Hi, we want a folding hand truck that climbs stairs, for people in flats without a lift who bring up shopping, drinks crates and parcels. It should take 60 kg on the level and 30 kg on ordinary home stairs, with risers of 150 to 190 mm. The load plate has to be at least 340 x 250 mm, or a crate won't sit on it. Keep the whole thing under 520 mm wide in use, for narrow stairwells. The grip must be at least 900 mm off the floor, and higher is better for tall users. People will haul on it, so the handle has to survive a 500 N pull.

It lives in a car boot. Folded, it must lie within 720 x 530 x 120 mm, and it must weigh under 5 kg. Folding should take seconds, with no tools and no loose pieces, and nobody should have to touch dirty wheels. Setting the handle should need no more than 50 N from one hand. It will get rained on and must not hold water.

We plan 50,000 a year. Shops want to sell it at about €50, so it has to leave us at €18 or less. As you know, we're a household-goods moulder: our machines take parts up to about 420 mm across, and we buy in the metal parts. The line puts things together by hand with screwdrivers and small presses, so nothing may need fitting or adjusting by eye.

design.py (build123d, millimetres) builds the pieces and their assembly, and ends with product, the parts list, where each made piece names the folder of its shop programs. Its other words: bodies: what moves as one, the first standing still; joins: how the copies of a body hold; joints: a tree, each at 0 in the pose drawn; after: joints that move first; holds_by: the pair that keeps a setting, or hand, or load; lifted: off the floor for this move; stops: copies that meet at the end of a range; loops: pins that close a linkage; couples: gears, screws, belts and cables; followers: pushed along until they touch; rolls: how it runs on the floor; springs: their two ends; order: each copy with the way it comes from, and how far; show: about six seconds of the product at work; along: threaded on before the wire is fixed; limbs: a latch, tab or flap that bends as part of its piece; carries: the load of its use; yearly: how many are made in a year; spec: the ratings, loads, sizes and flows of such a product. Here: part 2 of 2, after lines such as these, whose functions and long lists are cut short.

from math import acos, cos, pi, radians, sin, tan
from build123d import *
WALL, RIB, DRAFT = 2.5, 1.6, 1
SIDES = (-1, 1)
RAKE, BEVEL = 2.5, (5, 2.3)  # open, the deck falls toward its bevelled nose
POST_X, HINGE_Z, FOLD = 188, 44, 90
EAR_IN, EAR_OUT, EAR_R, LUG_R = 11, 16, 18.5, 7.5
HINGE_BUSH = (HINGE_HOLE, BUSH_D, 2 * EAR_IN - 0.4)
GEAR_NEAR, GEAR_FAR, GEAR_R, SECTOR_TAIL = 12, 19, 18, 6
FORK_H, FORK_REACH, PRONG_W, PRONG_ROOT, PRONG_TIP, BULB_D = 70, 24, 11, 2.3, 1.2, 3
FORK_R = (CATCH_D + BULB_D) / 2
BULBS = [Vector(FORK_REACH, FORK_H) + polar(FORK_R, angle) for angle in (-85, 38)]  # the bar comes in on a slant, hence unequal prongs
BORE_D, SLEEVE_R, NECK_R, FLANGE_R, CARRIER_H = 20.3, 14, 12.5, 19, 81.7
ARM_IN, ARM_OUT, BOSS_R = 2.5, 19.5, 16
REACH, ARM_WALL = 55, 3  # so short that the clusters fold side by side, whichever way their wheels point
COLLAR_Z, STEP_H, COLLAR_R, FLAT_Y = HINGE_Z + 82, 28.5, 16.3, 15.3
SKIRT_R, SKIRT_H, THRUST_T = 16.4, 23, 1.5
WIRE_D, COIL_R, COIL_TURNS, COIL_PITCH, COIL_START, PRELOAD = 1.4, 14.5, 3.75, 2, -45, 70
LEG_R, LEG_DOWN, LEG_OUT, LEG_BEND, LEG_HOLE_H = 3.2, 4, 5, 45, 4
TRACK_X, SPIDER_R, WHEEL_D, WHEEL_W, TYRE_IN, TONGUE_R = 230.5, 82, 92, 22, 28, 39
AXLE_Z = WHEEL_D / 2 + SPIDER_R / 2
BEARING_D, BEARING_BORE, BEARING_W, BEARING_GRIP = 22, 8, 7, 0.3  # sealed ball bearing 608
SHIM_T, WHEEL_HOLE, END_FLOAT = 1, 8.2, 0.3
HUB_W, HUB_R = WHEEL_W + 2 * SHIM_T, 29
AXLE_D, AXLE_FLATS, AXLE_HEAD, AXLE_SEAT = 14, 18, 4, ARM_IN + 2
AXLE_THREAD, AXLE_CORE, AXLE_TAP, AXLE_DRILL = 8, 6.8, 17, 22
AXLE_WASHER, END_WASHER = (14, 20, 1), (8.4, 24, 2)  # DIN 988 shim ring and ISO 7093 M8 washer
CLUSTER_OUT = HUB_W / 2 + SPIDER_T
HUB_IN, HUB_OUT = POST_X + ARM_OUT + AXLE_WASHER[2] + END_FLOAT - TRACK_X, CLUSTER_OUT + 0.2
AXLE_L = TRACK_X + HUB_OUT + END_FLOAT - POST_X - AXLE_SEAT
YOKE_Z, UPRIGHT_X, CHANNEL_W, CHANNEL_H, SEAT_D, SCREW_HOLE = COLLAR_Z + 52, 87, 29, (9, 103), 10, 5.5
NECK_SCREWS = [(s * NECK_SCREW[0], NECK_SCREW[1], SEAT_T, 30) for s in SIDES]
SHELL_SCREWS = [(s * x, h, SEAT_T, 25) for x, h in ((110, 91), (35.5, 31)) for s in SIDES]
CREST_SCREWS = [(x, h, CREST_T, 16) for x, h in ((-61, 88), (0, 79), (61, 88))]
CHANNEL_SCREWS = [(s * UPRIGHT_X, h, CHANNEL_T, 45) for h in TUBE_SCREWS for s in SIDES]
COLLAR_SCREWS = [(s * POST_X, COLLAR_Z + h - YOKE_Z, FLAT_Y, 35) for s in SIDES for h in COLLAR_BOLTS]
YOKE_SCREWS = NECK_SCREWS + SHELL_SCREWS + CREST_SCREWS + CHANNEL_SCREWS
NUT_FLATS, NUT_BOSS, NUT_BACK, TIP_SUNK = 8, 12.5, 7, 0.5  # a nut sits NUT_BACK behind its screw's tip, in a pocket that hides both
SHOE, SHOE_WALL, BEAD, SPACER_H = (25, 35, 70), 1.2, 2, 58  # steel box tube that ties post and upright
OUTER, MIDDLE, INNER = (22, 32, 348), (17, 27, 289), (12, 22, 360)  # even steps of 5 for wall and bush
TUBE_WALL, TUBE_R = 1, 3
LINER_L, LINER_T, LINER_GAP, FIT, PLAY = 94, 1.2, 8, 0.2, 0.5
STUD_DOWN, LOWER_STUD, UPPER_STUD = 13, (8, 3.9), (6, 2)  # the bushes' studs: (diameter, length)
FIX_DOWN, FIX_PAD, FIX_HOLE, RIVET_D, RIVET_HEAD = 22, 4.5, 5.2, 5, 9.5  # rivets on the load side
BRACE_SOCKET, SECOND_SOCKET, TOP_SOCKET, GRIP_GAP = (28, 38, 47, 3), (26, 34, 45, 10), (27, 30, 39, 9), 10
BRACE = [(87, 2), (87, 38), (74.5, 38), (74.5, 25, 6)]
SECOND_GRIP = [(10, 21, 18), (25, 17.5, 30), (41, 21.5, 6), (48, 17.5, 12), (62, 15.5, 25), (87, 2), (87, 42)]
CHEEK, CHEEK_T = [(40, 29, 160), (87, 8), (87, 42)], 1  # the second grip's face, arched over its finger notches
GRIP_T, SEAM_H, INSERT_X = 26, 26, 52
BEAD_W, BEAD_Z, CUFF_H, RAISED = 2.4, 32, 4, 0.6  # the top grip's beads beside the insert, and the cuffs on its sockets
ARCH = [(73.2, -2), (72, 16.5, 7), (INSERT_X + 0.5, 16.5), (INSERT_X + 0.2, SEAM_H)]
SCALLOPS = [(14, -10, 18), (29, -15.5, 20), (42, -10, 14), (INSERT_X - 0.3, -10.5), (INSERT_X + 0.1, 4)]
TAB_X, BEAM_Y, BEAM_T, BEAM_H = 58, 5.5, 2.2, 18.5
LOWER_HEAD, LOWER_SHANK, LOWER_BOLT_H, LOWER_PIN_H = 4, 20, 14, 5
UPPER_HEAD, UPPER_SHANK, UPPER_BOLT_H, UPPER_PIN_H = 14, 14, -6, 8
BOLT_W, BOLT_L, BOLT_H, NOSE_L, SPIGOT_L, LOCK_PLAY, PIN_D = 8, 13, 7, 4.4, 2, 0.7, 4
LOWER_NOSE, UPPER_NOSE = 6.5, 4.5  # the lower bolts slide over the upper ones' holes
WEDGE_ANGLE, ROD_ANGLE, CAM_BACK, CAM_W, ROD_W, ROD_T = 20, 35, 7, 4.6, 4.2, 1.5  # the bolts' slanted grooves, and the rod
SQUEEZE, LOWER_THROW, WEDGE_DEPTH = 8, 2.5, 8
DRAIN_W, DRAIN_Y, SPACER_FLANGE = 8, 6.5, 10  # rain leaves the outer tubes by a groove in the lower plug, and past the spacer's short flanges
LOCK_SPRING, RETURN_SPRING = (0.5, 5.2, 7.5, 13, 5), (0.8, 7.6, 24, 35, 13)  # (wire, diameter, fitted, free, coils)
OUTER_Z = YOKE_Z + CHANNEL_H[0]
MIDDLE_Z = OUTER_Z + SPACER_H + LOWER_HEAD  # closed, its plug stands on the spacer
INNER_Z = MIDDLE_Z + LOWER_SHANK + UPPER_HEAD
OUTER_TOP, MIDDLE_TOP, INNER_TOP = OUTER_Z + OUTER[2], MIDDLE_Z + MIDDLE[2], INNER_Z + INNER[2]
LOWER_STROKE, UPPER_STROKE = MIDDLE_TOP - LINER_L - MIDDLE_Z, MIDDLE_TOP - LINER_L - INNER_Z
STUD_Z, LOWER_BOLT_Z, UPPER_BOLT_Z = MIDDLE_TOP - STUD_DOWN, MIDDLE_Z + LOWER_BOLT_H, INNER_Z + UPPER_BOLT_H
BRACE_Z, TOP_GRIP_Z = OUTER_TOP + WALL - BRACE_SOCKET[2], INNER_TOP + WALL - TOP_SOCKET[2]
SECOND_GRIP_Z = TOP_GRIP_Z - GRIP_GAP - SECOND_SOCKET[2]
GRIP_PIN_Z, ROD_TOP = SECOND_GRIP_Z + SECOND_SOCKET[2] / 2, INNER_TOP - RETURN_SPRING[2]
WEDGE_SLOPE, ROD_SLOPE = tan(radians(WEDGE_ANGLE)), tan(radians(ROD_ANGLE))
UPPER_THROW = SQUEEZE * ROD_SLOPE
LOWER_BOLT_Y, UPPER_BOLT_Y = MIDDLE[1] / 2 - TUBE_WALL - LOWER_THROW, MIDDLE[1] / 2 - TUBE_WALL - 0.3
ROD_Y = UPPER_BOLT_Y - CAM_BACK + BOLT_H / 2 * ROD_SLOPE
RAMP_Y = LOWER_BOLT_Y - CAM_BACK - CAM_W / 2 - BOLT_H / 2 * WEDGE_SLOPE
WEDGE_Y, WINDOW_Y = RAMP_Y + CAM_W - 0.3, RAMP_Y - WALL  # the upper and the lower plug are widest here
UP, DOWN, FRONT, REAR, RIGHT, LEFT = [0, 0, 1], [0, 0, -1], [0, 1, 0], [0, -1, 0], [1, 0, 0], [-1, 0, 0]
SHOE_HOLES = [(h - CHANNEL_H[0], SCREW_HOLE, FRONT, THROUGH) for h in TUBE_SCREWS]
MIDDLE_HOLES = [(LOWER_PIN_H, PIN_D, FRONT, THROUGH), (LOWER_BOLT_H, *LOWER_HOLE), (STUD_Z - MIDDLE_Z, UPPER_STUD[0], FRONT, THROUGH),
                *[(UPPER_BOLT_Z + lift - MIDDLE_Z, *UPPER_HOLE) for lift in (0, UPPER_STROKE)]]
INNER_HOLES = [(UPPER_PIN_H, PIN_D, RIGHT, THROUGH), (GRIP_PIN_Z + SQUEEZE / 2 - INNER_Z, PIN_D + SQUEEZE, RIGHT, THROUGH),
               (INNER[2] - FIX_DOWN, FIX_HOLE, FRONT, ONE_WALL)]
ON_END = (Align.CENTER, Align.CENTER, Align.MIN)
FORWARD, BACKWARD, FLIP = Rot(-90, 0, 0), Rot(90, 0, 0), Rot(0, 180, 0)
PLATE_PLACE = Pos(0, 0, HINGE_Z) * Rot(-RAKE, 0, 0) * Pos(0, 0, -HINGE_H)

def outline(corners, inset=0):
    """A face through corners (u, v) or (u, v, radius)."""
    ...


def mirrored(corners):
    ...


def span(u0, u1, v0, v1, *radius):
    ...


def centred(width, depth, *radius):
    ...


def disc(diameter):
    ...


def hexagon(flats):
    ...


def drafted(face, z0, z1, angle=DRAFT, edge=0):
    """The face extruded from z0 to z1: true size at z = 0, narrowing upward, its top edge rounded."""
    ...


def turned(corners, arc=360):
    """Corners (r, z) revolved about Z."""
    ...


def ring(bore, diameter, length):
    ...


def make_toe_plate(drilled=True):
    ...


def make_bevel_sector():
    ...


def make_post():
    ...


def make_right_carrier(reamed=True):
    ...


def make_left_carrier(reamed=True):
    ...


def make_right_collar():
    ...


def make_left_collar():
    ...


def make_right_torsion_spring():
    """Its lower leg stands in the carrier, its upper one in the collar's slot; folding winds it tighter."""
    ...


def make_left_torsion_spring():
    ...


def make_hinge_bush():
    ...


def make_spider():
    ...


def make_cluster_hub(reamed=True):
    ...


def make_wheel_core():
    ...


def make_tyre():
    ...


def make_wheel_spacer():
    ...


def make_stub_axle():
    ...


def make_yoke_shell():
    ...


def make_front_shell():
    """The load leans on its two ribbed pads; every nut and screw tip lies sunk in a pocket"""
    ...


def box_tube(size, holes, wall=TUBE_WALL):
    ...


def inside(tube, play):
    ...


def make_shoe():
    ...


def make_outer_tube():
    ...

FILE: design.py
def make_tube_spacer():
    """Stands in the outer tube's foot, so that the screws clamp through solid bosses. Short flanges centre it and leave the foot open for rain."""
    width, depth = inside(OUTER, FIT)
    (low, *_), (high, *_) = SHOE_HOLES
    boss = SCREW_HOLE / 2 + WALL
    waist = [(boss, low + boss, 2.5), (WALL / 2, low + boss, 1), (WALL / 2, high - boss, 1), (boss, high - boss, 2.5)]
    bare = [(boss, 0), *waist, (boss, SPACER_H - 1, 5)]
    flanged = [(width / 2, 0), (width / 2, WALL), (boss, WALL, 1), *waist, (boss, SPACER_H - WALL, 1), (width / 2, SPACER_H - WALL), (width / 2, SPACER_H)]
    with BuildPart() as spacer:
        for side, length in ((bare, depth), (flanged, SPACER_FLANGE)):
            with BuildSketch(mode=Mode.PRIVATE) as section:
                add(outline(side + mirrored(side)))
                add(Pos(0, SPACER_H) * centred(5, 1.4), mode=Mode.SUBTRACT)  # clears the plug's gate
                with Locations((0, low), (0, high)):
                    Circle(SCREW_HOLE / 2, mode=Mode.SUBTRACT)
            add(Plane.XZ * drafted(section.sketch, 0, length / 2, 0.6))
        mirror(about=Plane.XZ)
    return spacer.part


def make_middle_tube():
    return box_tube(MIDDLE, MIDDLE_HOLES)


def make_inner_tube():
    return box_tube(INNER, INNER_HOLES)

def bush_room(across, through):
    with BuildPart() as room:
        add(Pos(0, 0, through / 2 - LINER_T) * drafted(span(LINER_T - across / 2, across / 2 - LINER_T, -LINER_L - 1, 1), -through / 2, 0, 0.5))
        fillet(room.edges().group_by(Axis.Z)[-1].filter_by(Axis.Y), 2.5)
    return room.part


def half_bush(across, through, stud):
    """Two of these guide the next tube and stop its plug; each hangs by a stud in the wall of its own tube. Z runs along the stud"""
    (diameter, length), back, edge = stud, through / 2, LINER_GAP / 2
    with BuildPart() as bush:
        add(Pos(0, 0, edge) * drafted(span(-across / 2, across / 2, -LINER_L, 0), 0, back - edge, 0.5))
        fillet(bush.edges().group_by(Axis.Z)[-1].filter_by(Axis.Y), TUBE_R - TUBE_WALL)
        with Locations((0, -STUD_DOWN, back)):
            add(drafted(disc(diameter - 0.1), 0, length, 0.5, edge=0.4))
            add(drafted(disc(diameter - 3.2), -2 * LINER_T, length - 1.5), mode=Mode.SUBTRACT)
        add(bush_room(across, through), mode=Mode.SUBTRACT)
    return bush.part


LOWER_BUSH, UPPER_BUSH = inside(OUTER, FIT)[::-1], inside(MIDDLE, FIT)


def make_lower_bush():
    """Lines a broad side, so that the bolts' tips run in the gaps between the halves."""
    return half_bush(*LOWER_BUSH, LOWER_STUD)


def make_upper_bush():
    return half_bush(*UPPER_BUSH, UPPER_STUD)


def plug(section, parting, tube, round_it):
    """Its shank is pinned in the tube's foot (z = 0), and its head runs in the tube round it"""
    with BuildPart() as body:
        add(Plane.XZ.offset(-parting) * drafted(section, 0, 20, 0.5))
        mirror(about=Plane.XZ.offset(-parting))
        with BuildPart(mode=Mode.INTERSECT):
            extrude(centred(*inside(round_it, PLAY), 2), -30)
            extrude(centred(*inside(tube, FIT), 2), 30)
    return body.part


def bolt_room():
    return centred(BOLT_W + 0.3, BOLT_H + 0.3)


def make_lower_plug(drilled=True):
    head, shank = inside(OUTER, PLAY)[0] / 2, inside(MIDDLE, FIT)[0] / 2
    side = [(head, -LOWER_HEAD), (head, 0), (shank, 0), (shank, LOWER_SHANK, 1)]
    with BuildSketch() as section:
        add(outline(side + mirrored(side)))
        add(span(2 - shank, shank - 2, -0.5, LOWER_PIN_H, 0.6), mode=Mode.SUBTRACT)
        with Locations((0, LOWER_PIN_H)):
            Circle(PIN_D / 2 + 1.6)
            Circle(PIN_D / 2 - 0.2, mode=Mode.SUBTRACT)
    floor = LOWER_BOLT_Y - BOLT_L - LOCK_SPRING[2]
    with BuildPart() as body:
        add(plug(section.sketch, WINDOW_Y, MIDDLE, OUTER))
        add(Pos(0, floor, LOWER_BOLT_H) * FORWARD * drafted(bolt_room(), 0, 30, -0.5), mode=Mode.SUBTRACT)
        window = span(ROD_T / 2, BOLT_W / 2 + 0.3, -LOWER_SHANK - 1, WEDGE_DEPTH + 0.4 - LOWER_BOLT_H - BOLT_H / 2)  # lets the wedge in
        add(Pos(0, WINDOW_Y) * FORWARD * drafted(window, 0, 30, -0.5), mode=Mode.SUBTRACT)
        drain = span(-DRAIN_W / 2, DRAIN_W / 2, -LOWER_BOLT_H, LOWER_HEAD + 1)  # from the bolt's room down through the head
        add(Pos(0, DRAIN_Y) * FORWARD * drafted(drain, 0, 30, -0.5), mode=Mode.SUBTRACT)
        if drilled:
            with Locations(Plane.XZ * Pos(0, LOWER_PIN_H)):
                Hole(PIN_D / 2)
    return body.part


def rod_ways():
    """Two slots in the upper plug, open toward the load: one for the rod's tail, one that guides it above."""
    slot = ROD_T / 2 + FIT
    ways = ((-ROD_W + 1, -UPPER_HEAD - 1, 1), (ROD_Y - ROD_W / 2 - FIT, 1, UPPER_SHANK + 1))
    return [Pos(0, floor) * FORWARD * drafted(span(-slot, slot, -high, -low), 0, 20, -0.5) for floor, low, high in ways]


def make_upper_plug(drilled=True):
    head, shank = inside(MIDDLE, PLAY)[0] / 2, inside(INNER, FIT)[0] / 2
    side = [(head, -UPPER_HEAD, 1), (head, 0), (shank, 0), (shank, UPPER_SHANK, 1)]
    with BuildSketch() as section:
        add(outline(side + mirrored(side)))
        add([Pos(0, UPPER_BOLT_H) * bolt_room(), span(WALL - shank, shank - WALL, 0.5, UPPER_SHANK - WALL, 0.8)], mode=Mode.SUBTRACT)
    ramp = LOWER_BOLT_Z + BOLT_H / 2 - INNER_Z
    with BuildPart() as wedge:  # as the inner tube lands, this draws the lower bolt
        add(Plane.XZ.offset(-WEDGE_Y) * drafted(span(ROD_T / 2 + 0.5, BOLT_W / 2 - FIT, ramp - WEDGE_DEPTH, 1 - UPPER_HEAD), 0, 10, 0.5))
        slant = [(RAMP_Y + depth * WEDGE_SLOPE, ramp - depth) for depth in (-5, WEDGE_DEPTH)]
        extrude(Plane.YZ * outline([*slant, (10, slant[1][1]), (10, slant[0][1])]), BOLT_W, both=True, mode=Mode.INTERSECT)
    with BuildPart() as body:
        add([plug(section.sketch, WEDGE_Y, INNER, MIDDLE), wedge.part])
        add(rod_ways(), mode=Mode.SUBTRACT)
        if drilled:
            with Locations(Plane.YZ * Pos(0, UPPER_PIN_H)):
                Hole(PIN_D / 2)
    return body.part


def bolt_groove(slope):
    run, half = BOLT_H * slope, CAM_W / 2
    band = outline([(run - half, BOLT_H), (run + half, BOLT_H), (half - run, -BOLT_H), (-half - run, -BOLT_H)])
    return Plane.YZ * Pos(-CAM_BACK, 0) * drafted(band, -ROD_T / 2 - 0.3, BOLT_W, -DRAFT)


def lock_bolt(nose, slope):
    """Its square-ended nose stands along Y from its shoulder, and a slanted groove in its side draws it back"""
    with BuildPart() as bolt:
        add(Plane.YZ * drafted(span(-BOLT_L, 0, -BOLT_H / 2, BOLT_H / 2, 0.5), 0, BOLT_W / 2))
        mirror(about=Plane.YZ)
        add(FORWARD * turned([(0, -1), (nose / 2, -1), (nose / 2, NOSE_L, 0.4), (0, NOSE_L)]))
        add(Pos(0, -BOLT_L) * BACKWARD * turned([(0, -0.5), (1.8, -0.5), (1.8, SPIGOT_L, 0.5), (0, SPIGOT_L)]))  # takes the gate, and the lower one's spring
        add(bolt_groove(slope), mode=Mode.SUBTRACT)
    return bolt.part


def make_lower_bolt():
    return lock_bolt(LOWER_NOSE, -WEDGE_SLOPE)


def make_upper_bolt():
    return lock_bolt(UPPER_NOSE, ROD_SLOPE)


def rod_corners():
    """(y, z) from the inner tube's foot: a slanted tail, a guided length, an eye for the grip's pin and a tongue for the spring."""
    knee, tail, eye, top = UPPER_BOLT_H + BOLT_H / 2, 0.3 - UPPER_HEAD, GRIP_PIN_Z - INNER_Z - 5, ROD_TOP - INNER_Z
    half = ROD_W / 2
    line = [(ROD_Y - (knee - tail) * ROD_SLOPE, tail, half, 0.8), (ROD_Y, knee, half, 1), (ROD_Y, 2 * UPPER_SHANK, half, 20),
            (0, eye - 5, half, 2), (0, eye, 5, 2), (0, top, 5, 0.5), (0, top, half + 0.3, 0.4), (0, top + 10, half + 0.3, 1.5)]
    return [(y + s * width, z, radius) for s in SIDES for y, z, width, radius in line[::-s]]


def make_pull_rod():
    with BuildPart() as rod:
        extrude(outline(rod_corners()), ROD_T, dir=(0, 0, 1))
        with Locations((0, GRIP_PIN_Z - INNER_Z)):
            Hole(PIN_D / 2)
    return rod.part


def coil_spring(wire, diameter, fitted, *_):
    return ring(diameter - 2 * wire, diameter, fitted)


def make_lock_spring():
    return coil_spring(*LOCK_SPRING)


def make_return_spring():
    return coil_spring(*RETURN_SPRING)


def socket_bores(bore, mouth, height):
    """Each is open below, and has a lip through which the tubes slide."""
    with BuildPart() as bores:
        with Locations(*[(s * UPRIGHT_X, 0, height - WALL) for s in SIDES]):
            add(drafted(bore, -height, 0, 0.5))
            add(drafted(mouth, 0, 2 * WALL, 0.5))
    return bores.part

def brace_bores():
    return socket_bores(centred(OUTER[0] + FIT, OUTER[1] + FIT, TUBE_R), centred(*inside(OUTER, -FIT), 2), BRACE_SOCKET[2])


def second_grip_bores():
    width, depth, height, radius = SECOND_SOCKET
    tube = centred(INNER[0] + 2 * FIT, INNER[1] + 2 * FIT, TUBE_R)
    with BuildSketch() as bore:  # ribs ride on the inner tube
        RectangleRounded(width - 2 * WALL, depth - 2 * WALL, radius - WALL)
        with GridLocations(0, 13, 1, 2):
            Rectangle(width, RIB + 0.4, mode=Mode.SUBTRACT)
        Rectangle(RIB + 0.4, depth, mode=Mode.SUBTRACT)
        add(tube)
    return socket_bores(bore.sketch, tube, height)

def crossbar(shape, thickness, edge, socket, bores, hole, *cheek):
    """Two sockets, drilled across at hole = (height, diameter), and a bar that is ribbed and open toward the load."""
    width, depth, height, radius = socket
    with BuildPart() as sleeve:
        add(Plane.XZ * drafted(span(-width / 2, width / 2, 0, height), 0, depth / 2))
        fillet(sleeve.edges().filter_by(Axis.Z).group_by(Axis.Y)[0], radius)
        fillet(sleeve.edges().filter_by(Axis.X).group_by(Axis.Y)[0], 1)
        mirror(about=Plane.XZ)
    with BuildPart() as cells:
        pitch = (2 * UPRIGHT_X - width + RIB) / 6
        with Locations(Plane.XZ), GridLocations(pitch, 0, 6, 1):
            add(drafted(centred(pitch - RIB - 0.6, 3 * height), -thickness / 2, thickness, 0.6))
        add(Plane.XZ * drafted(outline(shape, WALL), -thickness / 2, thickness / 2 - WALL, edge=max(edge - WALL, 1)), mode=Mode.INTERSECT)
    with BuildPart() as bar:
        add([Plane.XZ * drafted(outline(shape), 0, thickness / 2, edge=edge), *cheek])
        add(Plane.XZ * drafted(outline(shape), 0, thickness / 2 - 1, edge=1), rotation=(0, 0, 180))
        add(cells.part, mode=Mode.SUBTRACT)
        with Locations(*[(s * UPRIGHT_X, 0) for s in SIDES]):
            add(sleeve.part)
            if hole:
                with Locations((0, 0, hole[0])):
                    Cylinder(hole[1] / 2, width + 2, rotation=(0, 90, 0), mode=Mode.SUBTRACT)
        add(bores, mode=Mode.SUBTRACT)
    return bar.part


BRACE_HOLE, GRIP_HOLE = (STUD_Z - BRACE_Z, LOWER_STUD[0]), (GRIP_PIN_Z - SECOND_GRIP_Z, PIN_D)


def make_cross_brace(hole=BRACE_HOLE):
    return crossbar(BRACE + mirrored(BRACE), 22, 2, BRACE_SOCKET, brace_bores(), hole)


def make_second_grip(hole=GRIP_HOLE):
    """The release bar: it slides on the inner tubes, and squeezed toward the top grip it lifts both rods."""
    with BuildPart() as cheek:
        add(Plane.XZ * drafted(outline(CHEEK + mirrored(CHEEK)), 0, GRIP_T / 2))
        fillet(cheek.edges().group_by(Axis.Y)[0].sort_by(Axis.Z)[-1], 8)
        fillet(cheek.edges().sort_by_distance((0, -GRIP_T, CHEEK[0][1]))[0], 2.5)
    shape = [(0, 19, 20)] + SECOND_GRIP + mirrored(SECOND_GRIP)
    return crossbar(shape, GRIP_T - 2 * CHEEK_T, 8, SECOND_SOCKET, second_grip_bores(), hole, cheek.part)


def grip_beams(play=0):
    """Two deep ribs carry the pull on the stairs from socket to socket, inside the insert"""
    beam = drafted(centred(2 * UPRIGHT_X - TOP_SOCKET[0] + 2, BEAM_T + 2 * play), -play, TOP_SOCKET[2] - BEAM_H - 3, -0.5)
    return [Pos(0, s * BEAM_Y, BEAM_H) * beam for s in SIDES]


def make_top_grip():
    width, depth, height, radius = TOP_SOCKET
    with BuildSketch() as socket:  # ribs hold the tube
        RectangleRounded(width - 2 * WALL, INNER[1] + FIT, 5)
        with GridLocations(0, 2 * BEAM_Y, 1, 2):
            Rectangle(width, WALL, mode=Mode.SUBTRACT)
        Rectangle(INNER[0] + FIT, INNER[1] - 2 * TUBE_R)
    with BuildPart() as grip:
        add(drafted(centred(2 * UPRIGHT_X, GRIP_T), 0, height - 1, edge=6))
        with Locations(*[(s * (INSERT_X + BEAD_W), 0) for s in SIDES]):
            add(drafted(centred(BEAD_W + 1, GRIP_T + 2 * RAISED, 1.6), 0, BEAD_Z, edge=0.8))
        add(drafted(centred(2 * UPRIGHT_X - width - 2, GRIP_T - 2 * WALL), -1, height - 1 - WALL, edge=3.5), mode=Mode.SUBTRACT)
        with Locations(*[(s * UPRIGHT_X, 0) for s in SIDES]):
            add(drafted(centred(width, depth, radius), 0, height, edge=3))
            add(drafted(centred(width + RAISED, depth + RAISED, radius), 0, CUFF_H))
            with Locations(Plane((0, INNER[1] / 2 + FIX_PAD, height - WALL - FIX_DOWN), z_dir=(0, 1, 0))):
                add(drafted(disc(RIVET_HEAD + 1.5), -3, 0, 5))
                Hole(FIX_HOLE / 2, FIX_PAD + 1)
            with Locations((0, 0, height - WALL)):
                add(drafted(socket.sketch, -height, 0, 0.5), mode=Mode.SUBTRACT)
                add(drafted(disc(4.5), -4, 0, -5))  # centres the return spring
        extrude(Plane.XZ * outline(ARCH + mirrored(ARCH)), depth, both=True, mode=Mode.SUBTRACT)
        add(grip_beams())
        with Locations(*[(s * TAB_X, 0, SEAM_H) for s in SIDES]):  # bosses for the insert
            add(drafted(centred(7.5, 2 * BEAM_Y), 0, height - SEAM_H - 3, -DRAFT))
            Hole(2.8 / 2, height - SEAM_H - 3.5)
    return grip.part


def insert_body(inset):
    with BuildPart() as body:
        extrude(Plane.XZ * outline([(0, -15.5, 18)] + SCALLOPS + mirrored(SCALLOPS), inset), GRIP_T / 2 - 0.5 - inset, both=True)
        draft(body.faces().filter_by(Axis.Y), Plane.XY, -1.5)
        fillet([body.edges().sort_by_distance((0, s * GRIP_T, -20))[0] for s in SIDES], 8 - inset)
        split(bisect_by=Plane.XY, keep=Keep.BOTTOM)
    return body.part


def insert_rooms():
    return [insert_body(WALL), *[Pos(0, 0, -SEAM_H) * beam for beam in grip_beams(FIT)]]


def make_grip_insert():
    with BuildPart() as insert:
        add(insert_body(0))
        add(drafted(centred(2 * TAB_X + 12, 2 * BEAM_Y - BEAM_T - 0.8, 3), -WALL, 0, -DRAFT))  # tabs
        add(insert_rooms(), mode=Mode.SUBTRACT)
        with Locations(*[(s * TAB_X, 0) for s in SIDES]):
            Hole(3.8 / 2)
    return insert.part


# ---- Bought parts

def button_screw(size, length):
    """ISO 7380"""
    head, height, key = {5: (9.5, 2.75, 3), 6: (10.5, 3.3, 4), 8: (14, 4.4, 5)}[size]
    with BuildPart() as screw:
        add(turned([(0, -length), (size / 2, -length), (size / 2, 0), (head / 2, 0), (head / 2, height, 0.85 * height), (0, height)]))
        with BuildSketch(Plane.XY.offset(height)):
            RegularPolygon(key / 2, 6, major_radius=False)
        extrude(amount=-0.6 * height, mode=Mode.SUBTRACT)
    return screw.part


def tapping_screw(size, length, head, height, point):
    with BuildPart() as screw:
        add(turned([(0, -length), (size / 2 - point / 2, -length), (size / 2, point - length), (size / 2, 0), (head / 2, 0), (head / 2, height, height / 2), (0, height)]))
        with Locations((0, 0, height)), PolarLocations(0, 2, 0, 180):
            Box(size, 1, height, mode=Mode.SUBTRACT)
    return screw.part


def nut(size, flats, height, insert=0):
    with BuildPart() as body:
        extrude(hexagon(flats), height)
        if insert:
            Cylinder(0.45 * flats, height + insert, align=ON_END)
        Hole(size / 2)
    return body.part


def spring_pin(length):
    """ISO 8752 as fitted, about its middle."""
    with BuildPart() as pin:
        Cylinder(PIN_D / 2, length)
        Hole(PIN_D / 2 - 0.8)
    return pin.part


def blind_rivet():
    """ISO 15977 5 x 10 as set."""
    r, head, grip = RIVET_D / 2, RIVET_HEAD / 2, TUBE_WALL + FIX_PAD
    return turned([(0, -3.5), (3.3, -3.5, 1.5), (3.3, 0, 0.6), (r, 0), (r, grip), (head, grip), (head, grip + 1.5, 1.3), (1.4, grip + 1.5), (1.4, 1), (0, 1)])


# ---- Places

HANDS = (Rot(0, 0, 180), Rot(0, 0, 0))  # left, right
OUTWARD = Plane.YZ.location
HINGES = [Pos(0, 0, HINGE_Z) * Rot(-RAKE, 0, 0) * hand * Pos(POST_X, 0) * OUTWARD for hand in HANDS]
CLUSTERS = [Pos(s * TRACK_X, -REACH, AXLE_Z) * hand * OUTWARD for s, hand in zip(SIDES, HANDS)]
WHEELS = [cluster * Rot(0, 0, 120 * k) * Pos(0, SPIDER_R) for cluster in CLUSTERS for k in range(3)]
BEARINGS = [wheel * Pos(0, 0, z) for wheel in WHEELS for z in (-WHEEL_W / 2, WHEEL_W / 2 - BEARING_W)]
SPRING_Z = HINGE_Z + CARRIER_H - LEG_HOLE_H
LOWER_BOLTS, UPPER_BOLTS = [[Pos(s * UPRIGHT_X, y, z) for s in SIDES] for y, z in ((LOWER_BOLT_Y, LOWER_BOLT_Z), (UPPER_BOLT_Y, UPPER_BOLT_Z))]
TAIL = Pos(0, -CAM_BACK)


def pair(x, z):
    return [Pos(s * x, 0, z) for s in SIDES]


def screws(rows):
    return [Pos(x, -seat, YOKE_Z + h) * BACKWARD * button_screw(5, length) for x, h, seat, length in rows]


if __name__ == "__main__":
    post, sector, hinge_bush = make_post(), make_bevel_sector(), make_hinge_bush()
    spider, hub, axle = make_spider(), make_cluster_hub(), make_stub_axle()
    core, tyre, spacer = make_wheel_core(), make_tyre(), make_wheel_spacer()
    shoe, tube_spacer = make_shoe(), make_tube_spacer()
    outer, middle, inner = make_outer_tube(), make_middle_tube(), make_inner_tube()
    lower_bush, upper_bush, lower_plug, upper_plug = make_lower_bush(), make_upper_bush(), make_lower_plug(), make_upper_plug()
    lower_bolt, upper_bolt, rod, lock_nut = make_lower_bolt(), make_upper_bolt(), make_pull_rod(), nut(5, NUT_FLATS, 4.7, 1.5)
    assembly = Compound(children=[
        Pos(0, 0, YOKE_Z) * BACKWARD * make_yoke_shell(),  # Yoke shell-1
        Pos(0, 0, YOKE_Z) * HANDS[0] * BACKWARD * make_front_shell(),  # Front shell-1
        *[hand * Pos(POST_X, 0, YOKE_Z) * post for hand in HANDS],  # Post
        *[p * shoe for p in pair(UPRIGHT_X, OUTER_Z)],  # Shoe
        *[p * tube_spacer for p in pair(UPRIGHT_X, OUTER_Z)],  # Tube spacer
        *[p * outer for p in pair(UPRIGHT_X, OUTER_Z)],  # Outer tube
        *[p * middle for p in pair(UPRIGHT_X, MIDDLE_Z)],  # Middle tube
        *[p * inner for p in pair(UPRIGHT_X, INNER_Z)],  # Inner tube
        *[p * hand * OUTWARD * lower_bush for p in pair(UPRIGHT_X, MIDDLE_TOP) for hand in HANDS],  # Lower bush
        *[p * hand * BACKWARD * upper_bush for p in pair(UPRIGHT_X, MIDDLE_TOP) for hand in HANDS],  # Upper bush
        *[p * lower_plug for p in pair(UPRIGHT_X, MIDDLE_Z)],  # Lower plug
        *[p * upper_plug for p in pair(UPRIGHT_X, INNER_Z)],  # Upper plug
        *[p * FORWARD * spring_pin(28) for p in pair(UPRIGHT_X, MIDDLE_Z + LOWER_PIN_H)],  # Lower pin
        *[p * OUTWARD * spring_pin(12) for p in pair(UPRIGHT_X, INNER_Z + UPPER_PIN_H)],  # Upper pin
        *[p * OUTWARD * spring_pin(26) for p in pair(UPRIGHT_X, GRIP_PIN_Z)],  # Grip pin
        *[p * lower_bolt for p in LOWER_BOLTS],  # Lower bolt
        *[p * upper_bolt for p in UPPER_BOLTS],  # Upper bolt
        *[p * Pos(0, -BOLT_L) * BACKWARD * make_lock_spring() for p in LOWER_BOLTS],  # Lock spring
        *[p * OUTWARD * Pos(0, 0, -ROD_T / 2) * rod for p in pair(UPRIGHT_X, INNER_Z)],  # Pull rod
        *[p * make_return_spring() for p in pair(UPRIGHT_X, ROD_TOP)],  # Return spring
        Pos(0, 0, BRACE_Z) * make_cross_brace(),  # Cross brace-1
        Pos(0, 0, SECOND_GRIP_Z) * make_second_grip(),  # Second grip-1
        Pos(0, 0, TOP_GRIP_Z) * make_top_grip(),  # Top grip-1
        Pos(0, 0, TOP_GRIP_Z + SEAM_H) * make_grip_insert(),  # Grip insert-1
        *[p * Pos(0, INNER[1] / 2 - TUBE_WALL) * FORWARD * blind_rivet() for p in pair(UPRIGHT_X, INNER_TOP - FIX_DOWN)],  # Blind rivet
        *[p * FLIP * tapping_screw(3.5, 9.5, 6.6, 2.9, 2.8) for p in pair(TAB_X, TOP_GRIP_Z + SEAM_H - WALL)],  # Insert screw
        *screws(NECK_SCREWS),  # Neck screw
        *screws(SHELL_SCREWS),  # Shell screw
        *screws(CREST_SCREWS),  # Crest screw
        *screws(CHANNEL_SCREWS),  # Channel screw
        *screws(COLLAR_SCREWS),  # Collar screw
        *[Pos(x, length - seat - NUT_BACK, YOKE_Z + h) * FORWARD * lock_nut for x, h, seat, length in YOKE_SCREWS + COLLAR_SCREWS],  # Lock nut
        Pos(-POST_X, 0, COLLAR_Z) * make_left_collar(),  # Left collar-1
        Pos(POST_X, 0, COLLAR_Z) * make_right_collar(),  # Right collar-1
        *[p * ring(21, 26, THRUST_T) for p in pair(POST_X, COLLAR_Z + SKIRT_H - THRUST_T)],  # Thrust washer
        Pos(-POST_X, 0, SPRING_Z) * Rot(0, 0, -COIL_START) * make_left_torsion_spring(),  # Left torsion spring-1
        Pos(POST_X, 0, SPRING_Z) * Rot(0, 0, COIL_START) * make_right_torsion_spring(),  # Right torsion spring-1
        Pos(-POST_X, 0, HINGE_Z) * make_left_carrier(),  # Left carrier-1
        Pos(POST_X, 0, HINGE_Z) * make_right_carrier(),  # Right carrier-1
        PLATE_PLACE * make_toe_plate(),  # Toe plate-1
        *[p * Rot(0, 0, turn) * sector for p, turn in zip(HINGES, (90, 0))],  # Bevel sector
        *[p * Pos(0, 0, -HINGE_BUSH[2] / 2) * hinge_bush for p in HINGES],  # Hinge bush
        *[p * Pos(0, 0, GEAR_FAR) * button_screw(6, 45) for p in HINGES],  # Hinge bolt
        *[p * FLIP * Pos(0, 0, EAR_OUT + 0.1) * nut(6, 10, 5.2, 1.8) for p in HINGES],  # Hinge nut
        *[p * side * Pos(0, 0, HUB_W / 2) * spider for p in CLUSTERS for side in (FLIP, Pos())],  # Spider
        *[p * hub for p in CLUSTERS],  # Cluster hub
        *[p * Pos(0, 0, POST_X + AXLE_SEAT - TRACK_X) * axle for p in CLUSTERS],  # Stub axle
        *[p * Pos(0, 0, POST_X + ARM_OUT - TRACK_X) * ring(*AXLE_WASHER) for p in CLUSTERS],  # Axle washer
        *[p * Pos(0, 0, HUB_OUT + END_FLOAT) * ring(*END_WASHER) for p in CLUSTERS],  # End washer
        *[p * Pos(0, 0, HUB_OUT + END_FLOAT + END_WASHER[2]) * button_screw(AXLE_THREAD, 16) for p in CLUSTERS],  # Axle bolt
        *[p * core for p in WHEELS],  # Wheel core
        *[p * tyre for p in WHEELS],  # Tyre
        *[p * ring(BEARING_BORE, 12.5, BEARING_W) for p in BEARINGS],  # Bearing inner ring
        *[p * ring(13, BEARING_D, BEARING_W) for p in BEARINGS],  # Bearing outer ring
        *[p * Pos(0, 0, BEARING_W - WHEEL_W / 2) * spacer for p in WHEELS],  # Wheel spacer
        *[p * Pos(0, 0, z) * ring(WHEEL_HOLE, 12, SHIM_T) for p in WHEELS for z in (-HUB_W / 2, WHEEL_W / 2)],  # Wheel shim
        *[p * FLIP * Pos(0, 0, CLUSTER_OUT) * button_screw(8, 35) for p in WHEELS],  # Wheel bolt
        *[p * Pos(0, 0, CLUSTER_OUT) * nut(8, 13, 6.8) for p in WHEELS],  # Wheel nut
    ])


def copies(names, *numbers):
    return [f"{name}-{n}" for name in names.split(", ") for n in numbers]


def made(name, material, finish, **more):
    return {name: {"folder": name.lower().replace(" ", "_"), "material": material, "finish": finish, **more}}


def bought(name, part, **more):
    return {name: {"bought": part, "finish": "zinc steel", **more}}


def put(pieces, way, travel, **more):
    return {"put": pieces, "from": way, "travel": travel, **more}


BLACK, GREY = "#1c1c1e plastic", "#b4b9be plastic"
BOTH, PRONGS = ((1, -1, "Left"), (2, 1, "Right")), list(zip(("lower", "upper"), SIDES, BULBS, (2.6, 3.4)))
UNLOCKED = {"release": SQUEEZE, "upper lock 1": UPPER_THROW, "upper lock 2": UPPER_THROW}
LEG_TIPS = (Vector(COIL_R, -LEG_R).rotate(Axis.Z, COIL_START),
            Vector(LEG_R, -LEG_OUT, LEG_DOWN + LEG_R + COIL_TURNS * COIL_PITCH) - Vector(COIL_R + LEG_R, 0).rotate(Axis.Z, LEG_BEND))


def wheel_steps(n, s):
    return [{"put": copies("Wheel core", n)}, put(copies("Tyre", n), [s, 0, 0], 30),  # the tyre is moulded over the core, not pushed on
            put(copies("Bearing inner ring, Bearing outer ring", 2 * n - 1), [-s, 0, 0], 20),
            put(copies("Wheel spacer", n), [s, 0, 0], 30),
            put(copies("Bearing inner ring, Bearing outer ring", 2 * n), [s, 0, 0], 20)]


def cluster_steps(n, s):
    wheels, out = range(3 * n - 2, 3 * n + 1), [s, 0, 0]
    return [{"put": copies("Spider", 2 * n - 1)}, put(copies("Wheel bolt", *wheels), [-s, 0, 0], 50), put(copies("Cluster hub", n), out, 50),
            put(copies("Wheel shim", *[2 * k - 1 for k in wheels]), out, 50), *[put([f"@wheel {k}"], out, 50) for k in wheels],
            put(copies("Wheel shim", *[2 * k for k in wheels]), out, 20), put(copies("Spider", 2 * n), out, 20), put(copies("Wheel nut", *wheels), out, 20)]


def nested(bushes, way):
    """The halves of a bush go in through the tube's mouth one after the other, and are pushed apart."""
    return [{"put": [bush], "path": [[s * 4.5 * a for a in way], [0, 0, LINER_L + 10]]} for bush, s in zip(bushes, SIDES)]


def drawn(n, lift=0):
    """The rod is lifted, and the upper bolt drawn in."""
    return {f"Pull rod-{n}": [0, 0, SQUEEZE + lift], f"Upper bolt-{n}": [0, -UPPER_THROW, lift]}

def upright_groups(n):
    lift = 12  # the wedge stands clear while the lower bolt is pressed right in
    aside = {**drawn(n, lift), f"Lower bolt-{n}": [0, LOWER_THROW - NOSE_L - 0.3, 0], **{c: [0, 0, lift] for c in copies("Upper plug, Upper pin, Inner tube", n)}}
    return [{"group": f"stem {n}", "steps": [{"put": [f"Upper bolt-{n}"]}, put([f"Pull rod-{n}"], RIGHT, 10), put([f"Upper plug-{n}"], REAR, 30),
                                             put([f"Inner tube-{n}"], UP, INNER[2]), put([f"Upper pin-{n}"], RIGHT, 20)]},
            {"group": f"sleeve {n}", "steps": [{"put": [f"Middle tube-{n}"]}, *nested(copies("Upper bush", 2 * n - 1, 2 * n), FRONT)]},
            {"group": f"upright {n}", "steps": [{"put": [f"Lower plug-{n}"]}, put([f"Lock spring-{n}"], FRONT, 30), put([f"Lower bolt-{n}"], FRONT, 30),
                                                put([f"@stem {n}"], UP, 20), put([f"@sleeve {n}"], UP, INNER[2] + 60, aside=aside), put([f"Lower pin-{n}"], FRONT, 35)]}]


product = {
    "name": "Folding stair-climbing hand truck",
    "yearly": 50000,
    "pieces": {
        **made("Toe plate", "aluminium A380", "#a9aeb2 paint"),
        **made("Bevel sector", "zinc", "zinc"),
        **made("Hinge bush", "phosphor bronze", "bronze"),
        **made("Post", "structural steel S355", "black paint"), **made("Shoe", "structural steel S355", "black paint"),
        **made("Tube spacer", "PA6-GF30", BLACK),
        **made("Left carrier", "PA6-GF30", GREY), **made("Right carrier", "PA6-GF30", GREY),

        **made("Left collar", "PA6-GF30", BLACK), **made("Right collar", "PA6-GF30", BLACK),
        **made("Left torsion spring", "stainless spring steel 301", "stainless steel", flexible=True),
        **made("Right torsion spring", "stainless spring steel 301", "stainless steel", flexible=True),
        **made("Yoke shell", "PP", BLACK), **made("Front shell", "PP", BLACK),
        **made("Outer tube", "aluminium 6063-T6", "aluminium"),
        **made("Middle tube", "aluminium 6063-T6", "aluminium"), **made("Inner tube", "aluminium 6063-T6", "aluminium"),
        **made("Lower bush", "acetal (POM)", BLACK), **made("Upper bush", "acetal (POM)", BLACK),
        **made("Lower plug", "acetal (POM)", BLACK), **made("Upper plug", "acetal (POM)", BLACK),
        **made("Lower bolt", "zinc", "zinc"), **made("Upper bolt", "zinc", "zinc"), **made("Pull rod", "galvanised steel DX51D", "zinc steel"),
        **made("Lock spring", "spring steel", "zinc steel"), **made("Return spring", "spring steel", "zinc steel"),
        **made("Cross brace", "PP", BLACK), **made("Second grip", "PP", BLACK),
        **made("Top grip", "PP-GF30", BLACK), **made("Grip insert", "PP", BLACK),
        **made("Spider", "steel DC01", "chrome"),
        **made("Cluster hub", "PA6", BLACK),
        **made("Stub axle", "cold-heading steel C10C", "zinc steel",
               threads=[{"male": False, "d": AXLE_THREAD, "pitch": 1.25, "from": [0, 0, AXLE_L], "to": [0, 0, AXLE_L - AXLE_TAP]}]),
        **made("Wheel spacer", "mild steel S235", "zinc steel"),
        **made("Wheel core", "PP", BLACK),
        **made("Tyre", "TPU", "clear"),
        **bought("Bearing inner ring", "BEARING 608", finish="steel", grams=4),
        **bought("Bearing outer ring", "BEARING 608", finish="steel", grams=8),
        **bought("Wheel bolt", "ISO7380 M8x35"), **bought("Wheel nut", "ISO4032 M8"),
        **bought("Axle bolt", "ISO7380 M8x16"), **bought("Axle washer", "shim ring DIN 988 14x20x1", material="steel"),
        **bought("End washer", "large washer ISO 7093 M8", material="steel"),
        **bought("Wheel shim", "bearing spacer washer 8x12x1", material="steel"),
        **bought("Thrust washer", "steel thrust washer 21x26x1.5", material="steel"),
        **bought("Hinge bolt", "ISO7380 M6x45"), **bought("Hinge nut", "ISO7040 M6"),
        **bought("Neck screw", "ISO7380 M5x30"), **bought("Shell screw", "ISO7380 M5x25"), **bought("Crest screw", "ISO7380 M5x16"),
        **bought("Channel screw", "ISO7380 M5x45"), **bought("Collar screw", "ISO7380 M5x35"),
        **bought("Lock nut", "ISO7040 M5"),
        **bought("Insert screw", "TAPPING 3.5x9.5"),
        **bought("Lower pin", "spring pin ISO 8752 4x28", material="steel"), **bought("Upper pin", "spring pin ISO 8752 4x12", material="steel"),
        **bought("Grip pin", "spring pin ISO 8752 4x26", material="steel"),
        **bought("Blind rivet", "blind rivet ISO 15977 5x10", material="aluminium", finish="aluminium", set=True),  # its steel mandrel's head stays in
    },
    "bodies": {
        "frame": copies("Yoke shell, Front shell", 1),
        "plate": ["Toe plate-1", *copies("Bevel sector, Hinge bush, Hinge bolt, Hinge nut", 1, 2)],
        "middle": [*copies("Middle tube, Lower plug, Lower pin, Lock spring", 1, 2), *copies("Upper bush", 1, 2, 3, 4)],
        "top": ["Top grip-1", "Grip insert-1", *copies("Inner tube, Upper plug, Upper pin, Insert screw, Blind rivet, Return spring", 1, 2)],
        "release bar": ["Second grip-1", *copies("Grip pin, Pull rod", 1, 2)],
        **{f"{stage.lower()} bolt {n}": [f"{stage} bolt-{n}"] for stage in ("Lower", "Upper") for n in (1, 2)},
        **{f"carrier {n}": [f"{hand} carrier-1", *copies("Stub axle, Axle washer, End washer, Axle bolt", n)] for n, s, hand in BOTH},
        **{f"cluster {n}": [f"Cluster hub-{n}", *copies("Spider", 2 * n - 1, 2 * n), *copies("Wheel bolt, Wheel nut, Wheel spacer", *range(3 * n - 2, 3 * n + 1)),
                            *copies("Bearing inner ring, Wheel shim", *range(6 * n - 5, 6 * n + 1))] for n in (1, 2)},
        **{f"wheel {n}": copies("Wheel core, Tyre", n) + copies("Bearing outer ring", 2 * n - 1, 2 * n) for n in range(1, 7)},
    },
    "joins": [
        *[[f"Post-{n}", f"Shoe-{n}", "weld"] for n in (1, 2)],  # MIG fillet all round, in a jig
        *[[f"Wheel nut-{n}", f"Wheel bolt-{n}", "glue"] for n in range(1, 7)],  # screwed on with thread locker
        *[[f"Axle bolt-{n}", f"Stub axle-{n}", "glue"] for n in (1, 2)],  # screwed in with thread locker
        *[[f"Stub axle-{n}", f"{hand} carrier-1", "press"] for n, s, hand in BOTH],
        *[[f"Blind rivet-{n}", f"Inner tube-{n}", "stake"] for n in (1, 2)],
        *[[f"Tyre-{n}", f"Wheel core-{n}", "overmould"] for n in range(1, 7)],
        *[[f"Bearing outer ring-{n}", f"Wheel core-{(n + 1) // 2}", "press"] for n in range(1, 13)],
        *[[f"{pin} pin-{n}", f"{piece}-{n}", "press"] for n in (1, 2) for pin, piece in (
            ("Lower", "Lower plug"), ("Lower", "Middle tube"), ("Upper", "Upper plug"), ("Upper", "Inner tube"), ("Grip", "Pull rod"))],
        *[[f"Grip pin-{n}", "Second grip-1", "press"] for n in (1, 2)],
    ],
    "joints": [
        # Both carriers' forks hold the plate shut; its weight and the torsion springs hold it open, and nothing holds it in between
        {"name": "fold", "type": "hinge", "on": "frame", "moves": "plate", "at": [0, 0, HINGE_Z], "axis": [1, 0, 0], "range": [0, FOLD],
         "holds_by": ["Right carrier-1", "Toe plate-1"]},
        *[{"name": f"swing {n}", "type": "hinge", "on": "frame", "moves": f"carrier {n}", "at": [s * POST_X, 0, AXLE_Z], "axis": [0, 0, -s],
           "range": [0, FOLD]} for n, s, hand in BOTH],
        *[{"name": f"climb {n}", "type": "hinge", "on": f"carrier {n}", "moves": f"cluster {n}", "at": p.position, "axis": [1, 0, 0], "lifted": True}
          for n, p in enumerate(CLUSTERS, 1)],
        *[{"name": f"spin {n}", "type": "hinge", "on": f"cluster {(n + 2) // 3}", "moves": f"wheel {n}", "at": p.position, "axis": [1, 0, 0]}
          for n, p in enumerate(WHEELS, 1)],
        # While a stage is home, the upper bolts pin all three tubes. With both out, the lower bolts hold the lower stage until the upper one lands.
        {"name": "lower stage", "type": "slide", "on": "frame", "moves": "middle", "at": [0, 0, OUTER_TOP], "axis": UP, "range": [0, LOWER_STROKE],
         "after": UNLOCKED, "holds_by": ["Upper bolt-1", "Outer tube-1"]},
        {"name": "upper stage", "type": "slide", "on": "middle", "moves": "top", "at": [0, 0, MIDDLE_TOP], "axis": UP, "range": [0, UPPER_STROKE],
         "after": UNLOCKED, "holds_by": ["Upper bolt-1", "Middle tube-1"]},
        {"name": "release", "type": "slide", "on": "top", "moves": "release bar", "at": [0, 0, GRIP_PIN_Z], "axis": UP, "range": [0, SQUEEZE]},
        *[{"name": f"lower lock {n}", "type": "slide", "on": "middle", "moves": f"lower bolt {n}", "at": p.position, "axis": FRONT, "range": [0, LOWER_THROW]}
          for n, p in enumerate(LOWER_BOLTS, 1)],
        *[{"name": f"upper lock {n}", "type": "slide", "on": "top", "moves": f"upper bolt {n}", "at": p.position, "axis": REAR, "range": [0, UPPER_THROW]}
          for n, p in enumerate(UPPER_BOLTS, 1)],
    ],
    "loops": [{"type": "slot", "between": [f"upper bolt {n}", "release bar"], "at": (p * TAIL).position, "axis": RIGHT, "along": [0, ROD_SLOPE, 1]}
              for n, p in enumerate(UPPER_BOLTS, 1)],
    "stops": [  # plate and stages meet on both sides at once
        {"joint": "fold", "at": 0, "between": ["Toe plate-1", "Post-1"]},
        {"joint": "fold", "at": FOLD, "between": ["Toe plate-1", "Right collar-1"]},
        *[{"joint": f"swing {n}", "at": end, "between": [f"{hand} carrier-1", f"{hand} collar-1"]} for n, s, hand in BOTH for end in (0, FOLD)],
        {"joint": "lower stage", "at": 0, "between": ["Lower plug-1", "Tube spacer-1"]},
        {"joint": "lower stage", "at": LOWER_STROKE, "between": ["Lower plug-1", "Lower bush-1"]},
        {"joint": "upper stage", "at": 0, "between": ["Upper plug-1", "Lower plug-1"]},
        {"joint": "upper stage", "at": UPPER_STROKE, "between": ["Upper plug-1", "Upper bush-1"]},
        *[{"joint": "release", "at": end, "between": ["Grip pin-1", "Inner tube-1"]} for end in (0, SQUEEZE)],
    ],
    "couples": [{"follows": f"swing {n}", "drive": "fold", "ratio": 1, "between": [f"{hand} carrier-1", f"Bevel sector-{n}"]} for n, s, hand in BOTH],
    "limbs": [{"name": f"{prong} prong {n}", "of": f"{hand} carrier-1", "at": [s * (POST_X - SLEEVE_R), 0, HINGE_Z + FORK_H + up * FORK_R], "axis": [0, s * up, 0], "range": [0, bend],
               "box": list(zip(sorted((-s * (SLEEVE_R + 1), -s * (bulb.X + 2))), (-PRONG_W, PRONG_W), sorted((FORK_H, FORK_H + up * (FORK_R + 2)))))}
              for n, s, hand in BOTH for prong, up, bulb, bend in PRONGS],
    "followers": [
        *[{"joint": f"lower lock {n}", "between": copies("Lower bolt, Upper plug, Outer tube", n), "toward": 1} for n in (1, 2)],
        *[{"joint": f"{prong} prong {n}", "between": [f"{prong} prong {n}", "Toe plate-1"], "toward": -1} for n, s, hand in BOTH for prong, *_ in PRONGS],
    ],
    "springs": [
        *[{"copy": f"Lock spring-{n}", "from": ["middle", p.position - (0, BOLT_L + LOCK_SPRING[2])], "to": [f"lower bolt {n}", p.position - (0, BOLT_L)]}
          for n, p in enumerate(LOWER_BOLTS, 1)],
        *[{"copy": f"Return spring-{n}", "from": ["top", [s * UPRIGHT_X, 0, INNER_TOP]], "to": ["release bar", [s * UPRIGHT_X, 0, ROD_TOP]]} for n, s, hand in BOTH],
        *[{"copy": f"{hand} torsion spring-1", **{end: [body, [s * (POST_X + tip.X), tip.Y, SPRING_Z + tip.Z]]
                                                  for end, body, tip in zip(("to", "from"), (f"carrier {n}", "frame"), LEG_TIPS)}} for n, s, hand in BOTH],
    ],
    "rolls": {"along": REAR, "wheels": [[f"spin {n}", f"Tyre-{n}"] for n in (2, 3, 5, 6)]},  # in use tilted back, its plate off the floor
    "order": [
        *[{"group": f"wheel {n}", "steps": wheel_steps(n, -1 if n < 4 else 1)} for n in range(1, 7)],
        *[{"group": f"cluster {n}", "steps": cluster_steps(n, s)} for n, s, hand in BOTH],
        *[{"group": f"leg {n}", "steps": [{"put": [f"Shoe-{n}"]}, put([f"Post-{n}"], [s, 0, 0], 20)]} for n, s, hand in BOTH],
        *upright_groups(1), *upright_groups(2),
        {"group": "outer stage", "steps": [{"put": ["Cross brace-1"]}, put(copies("Outer tube", 1, 2), DOWN, 60),
                                           *nested(copies("Lower bush", 1, 2), LEFT), *nested(copies("Lower bush", 3, 4), LEFT)]},
        {"group": "grip", "steps": [{"put": ["Top grip-1"]}, put(["Grip insert-1"], DOWN, 40), put(copies("Insert screw", 1, 2), DOWN, 40)]},
        {"group": "handle", "steps": [{"put": ["@upright 1"]}, put(["@upright 2"], UP, 20), put(["@outer stage"], UP, OUTER[2] + 130, aside=drawn(1) | drawn(2)),
                                      put(copies("Tube spacer", 1, 2), DOWN, 70), put(["Second grip-1"], UP, 110),
                                      put(["Grip pin-1"], LEFT, 35), put(["Grip pin-2"], RIGHT, 35), put(copies("Return spring", 1, 2), UP, 40),
                                      put(["@grip"], UP, 50), put(copies("Blind rivet", 1, 2), FRONT, 20)]},
        {"put": ["@handle"]}, put(["@leg 1"], DOWN, 100), put(["@leg 2"], DOWN, 100),
        put(["Front shell-1"], FRONT, 40), put(["Yoke shell-1"], REAR, 40),
        put(copies("Lock nut", *range(1, 14)), FRONT, 30),
        put(copies("Neck screw", 1, 2) + copies("Crest screw", 1, 2, 3) + copies("Shell screw, Channel screw", 1, 2, 3, 4), REAR, 60),
        put(copies("Left collar, Right collar", 1), DOWN, 160),
        put(copies("Lock nut", 14, 15, 16, 17), FRONT, 30), put(copies("Collar screw", 1, 2, 3, 4), REAR, 60),
        put(copies("Thrust washer", 1, 2), DOWN, 130),
        put(copies("Left torsion spring, Right torsion spring", 1), DOWN, 130),  # the upper leg is sprung in until it finds the collar's slot
        put(copies("Left carrier, Right carrier", 1), DOWN, 130),  # each is turned to wind its spring before its lug enters the collar
        *[put(copies("Hinge bush", n), [s, 0, 0], 40) for n, s, hand in BOTH],
        put(["Toe plate-1"], DOWN, 60),
        *[put([piece], [way * s, 0, 0], 70) for n, s, hand in BOTH for piece, way in (
            (f"Bevel sector-{n}", 1), (f"Hinge bolt-{n}", 1), (f"Hinge nut-{n}", -1), (f"Stub axle-{n}", -1),
            (f"Axle washer-{n}", 1), (f"@cluster {n}", 1), (f"End washer-{n}", 1), (f"Axle bolt-{n}", 1))],
    ],
    "show": [{"move": move, "seconds": seconds} for move, seconds in (
        ({"release": SQUEEZE}, 0.3), ({"upper stage": UPPER_STROKE}, 0.5), ({"lower stage": LOWER_STROKE}, 0.5), ({"release": 0}, 0.2),
        ({"roll": 250}, 0.8), ({"climb 1": 120, "climb 2": 120}, 1),
        ({"release": SQUEEZE}, 0.2), ({"upper stage": 0}, 0.4), ({"lower stage": 0}, 0.4), ({"release": 0}, 0.2),
        ({"fold": FOLD}, 1.3), ({"fold": 0}, 0.9))],
    "carries": [{"on": ["Toe plate-1"], "newtons": 700}],
    "spec": {
        "size": [504, 447, 646], "grams": 4600,
        "work": [{"drive": "fold", "by": "hand", "out": "swing 1", "travel": FOLD}, {"drive": "release", "by": "hand", "out": "upper lock 1", "travel": 5}],
        # 35 kg pulled up a tall step; pushing over a sill; tilting back
        "loads": [{"on": "Top grip-1", "newtons": newtons, "way": way} for newtons, way in ((600, UP), (300, DOWN), (170, REAR))],
    },
}
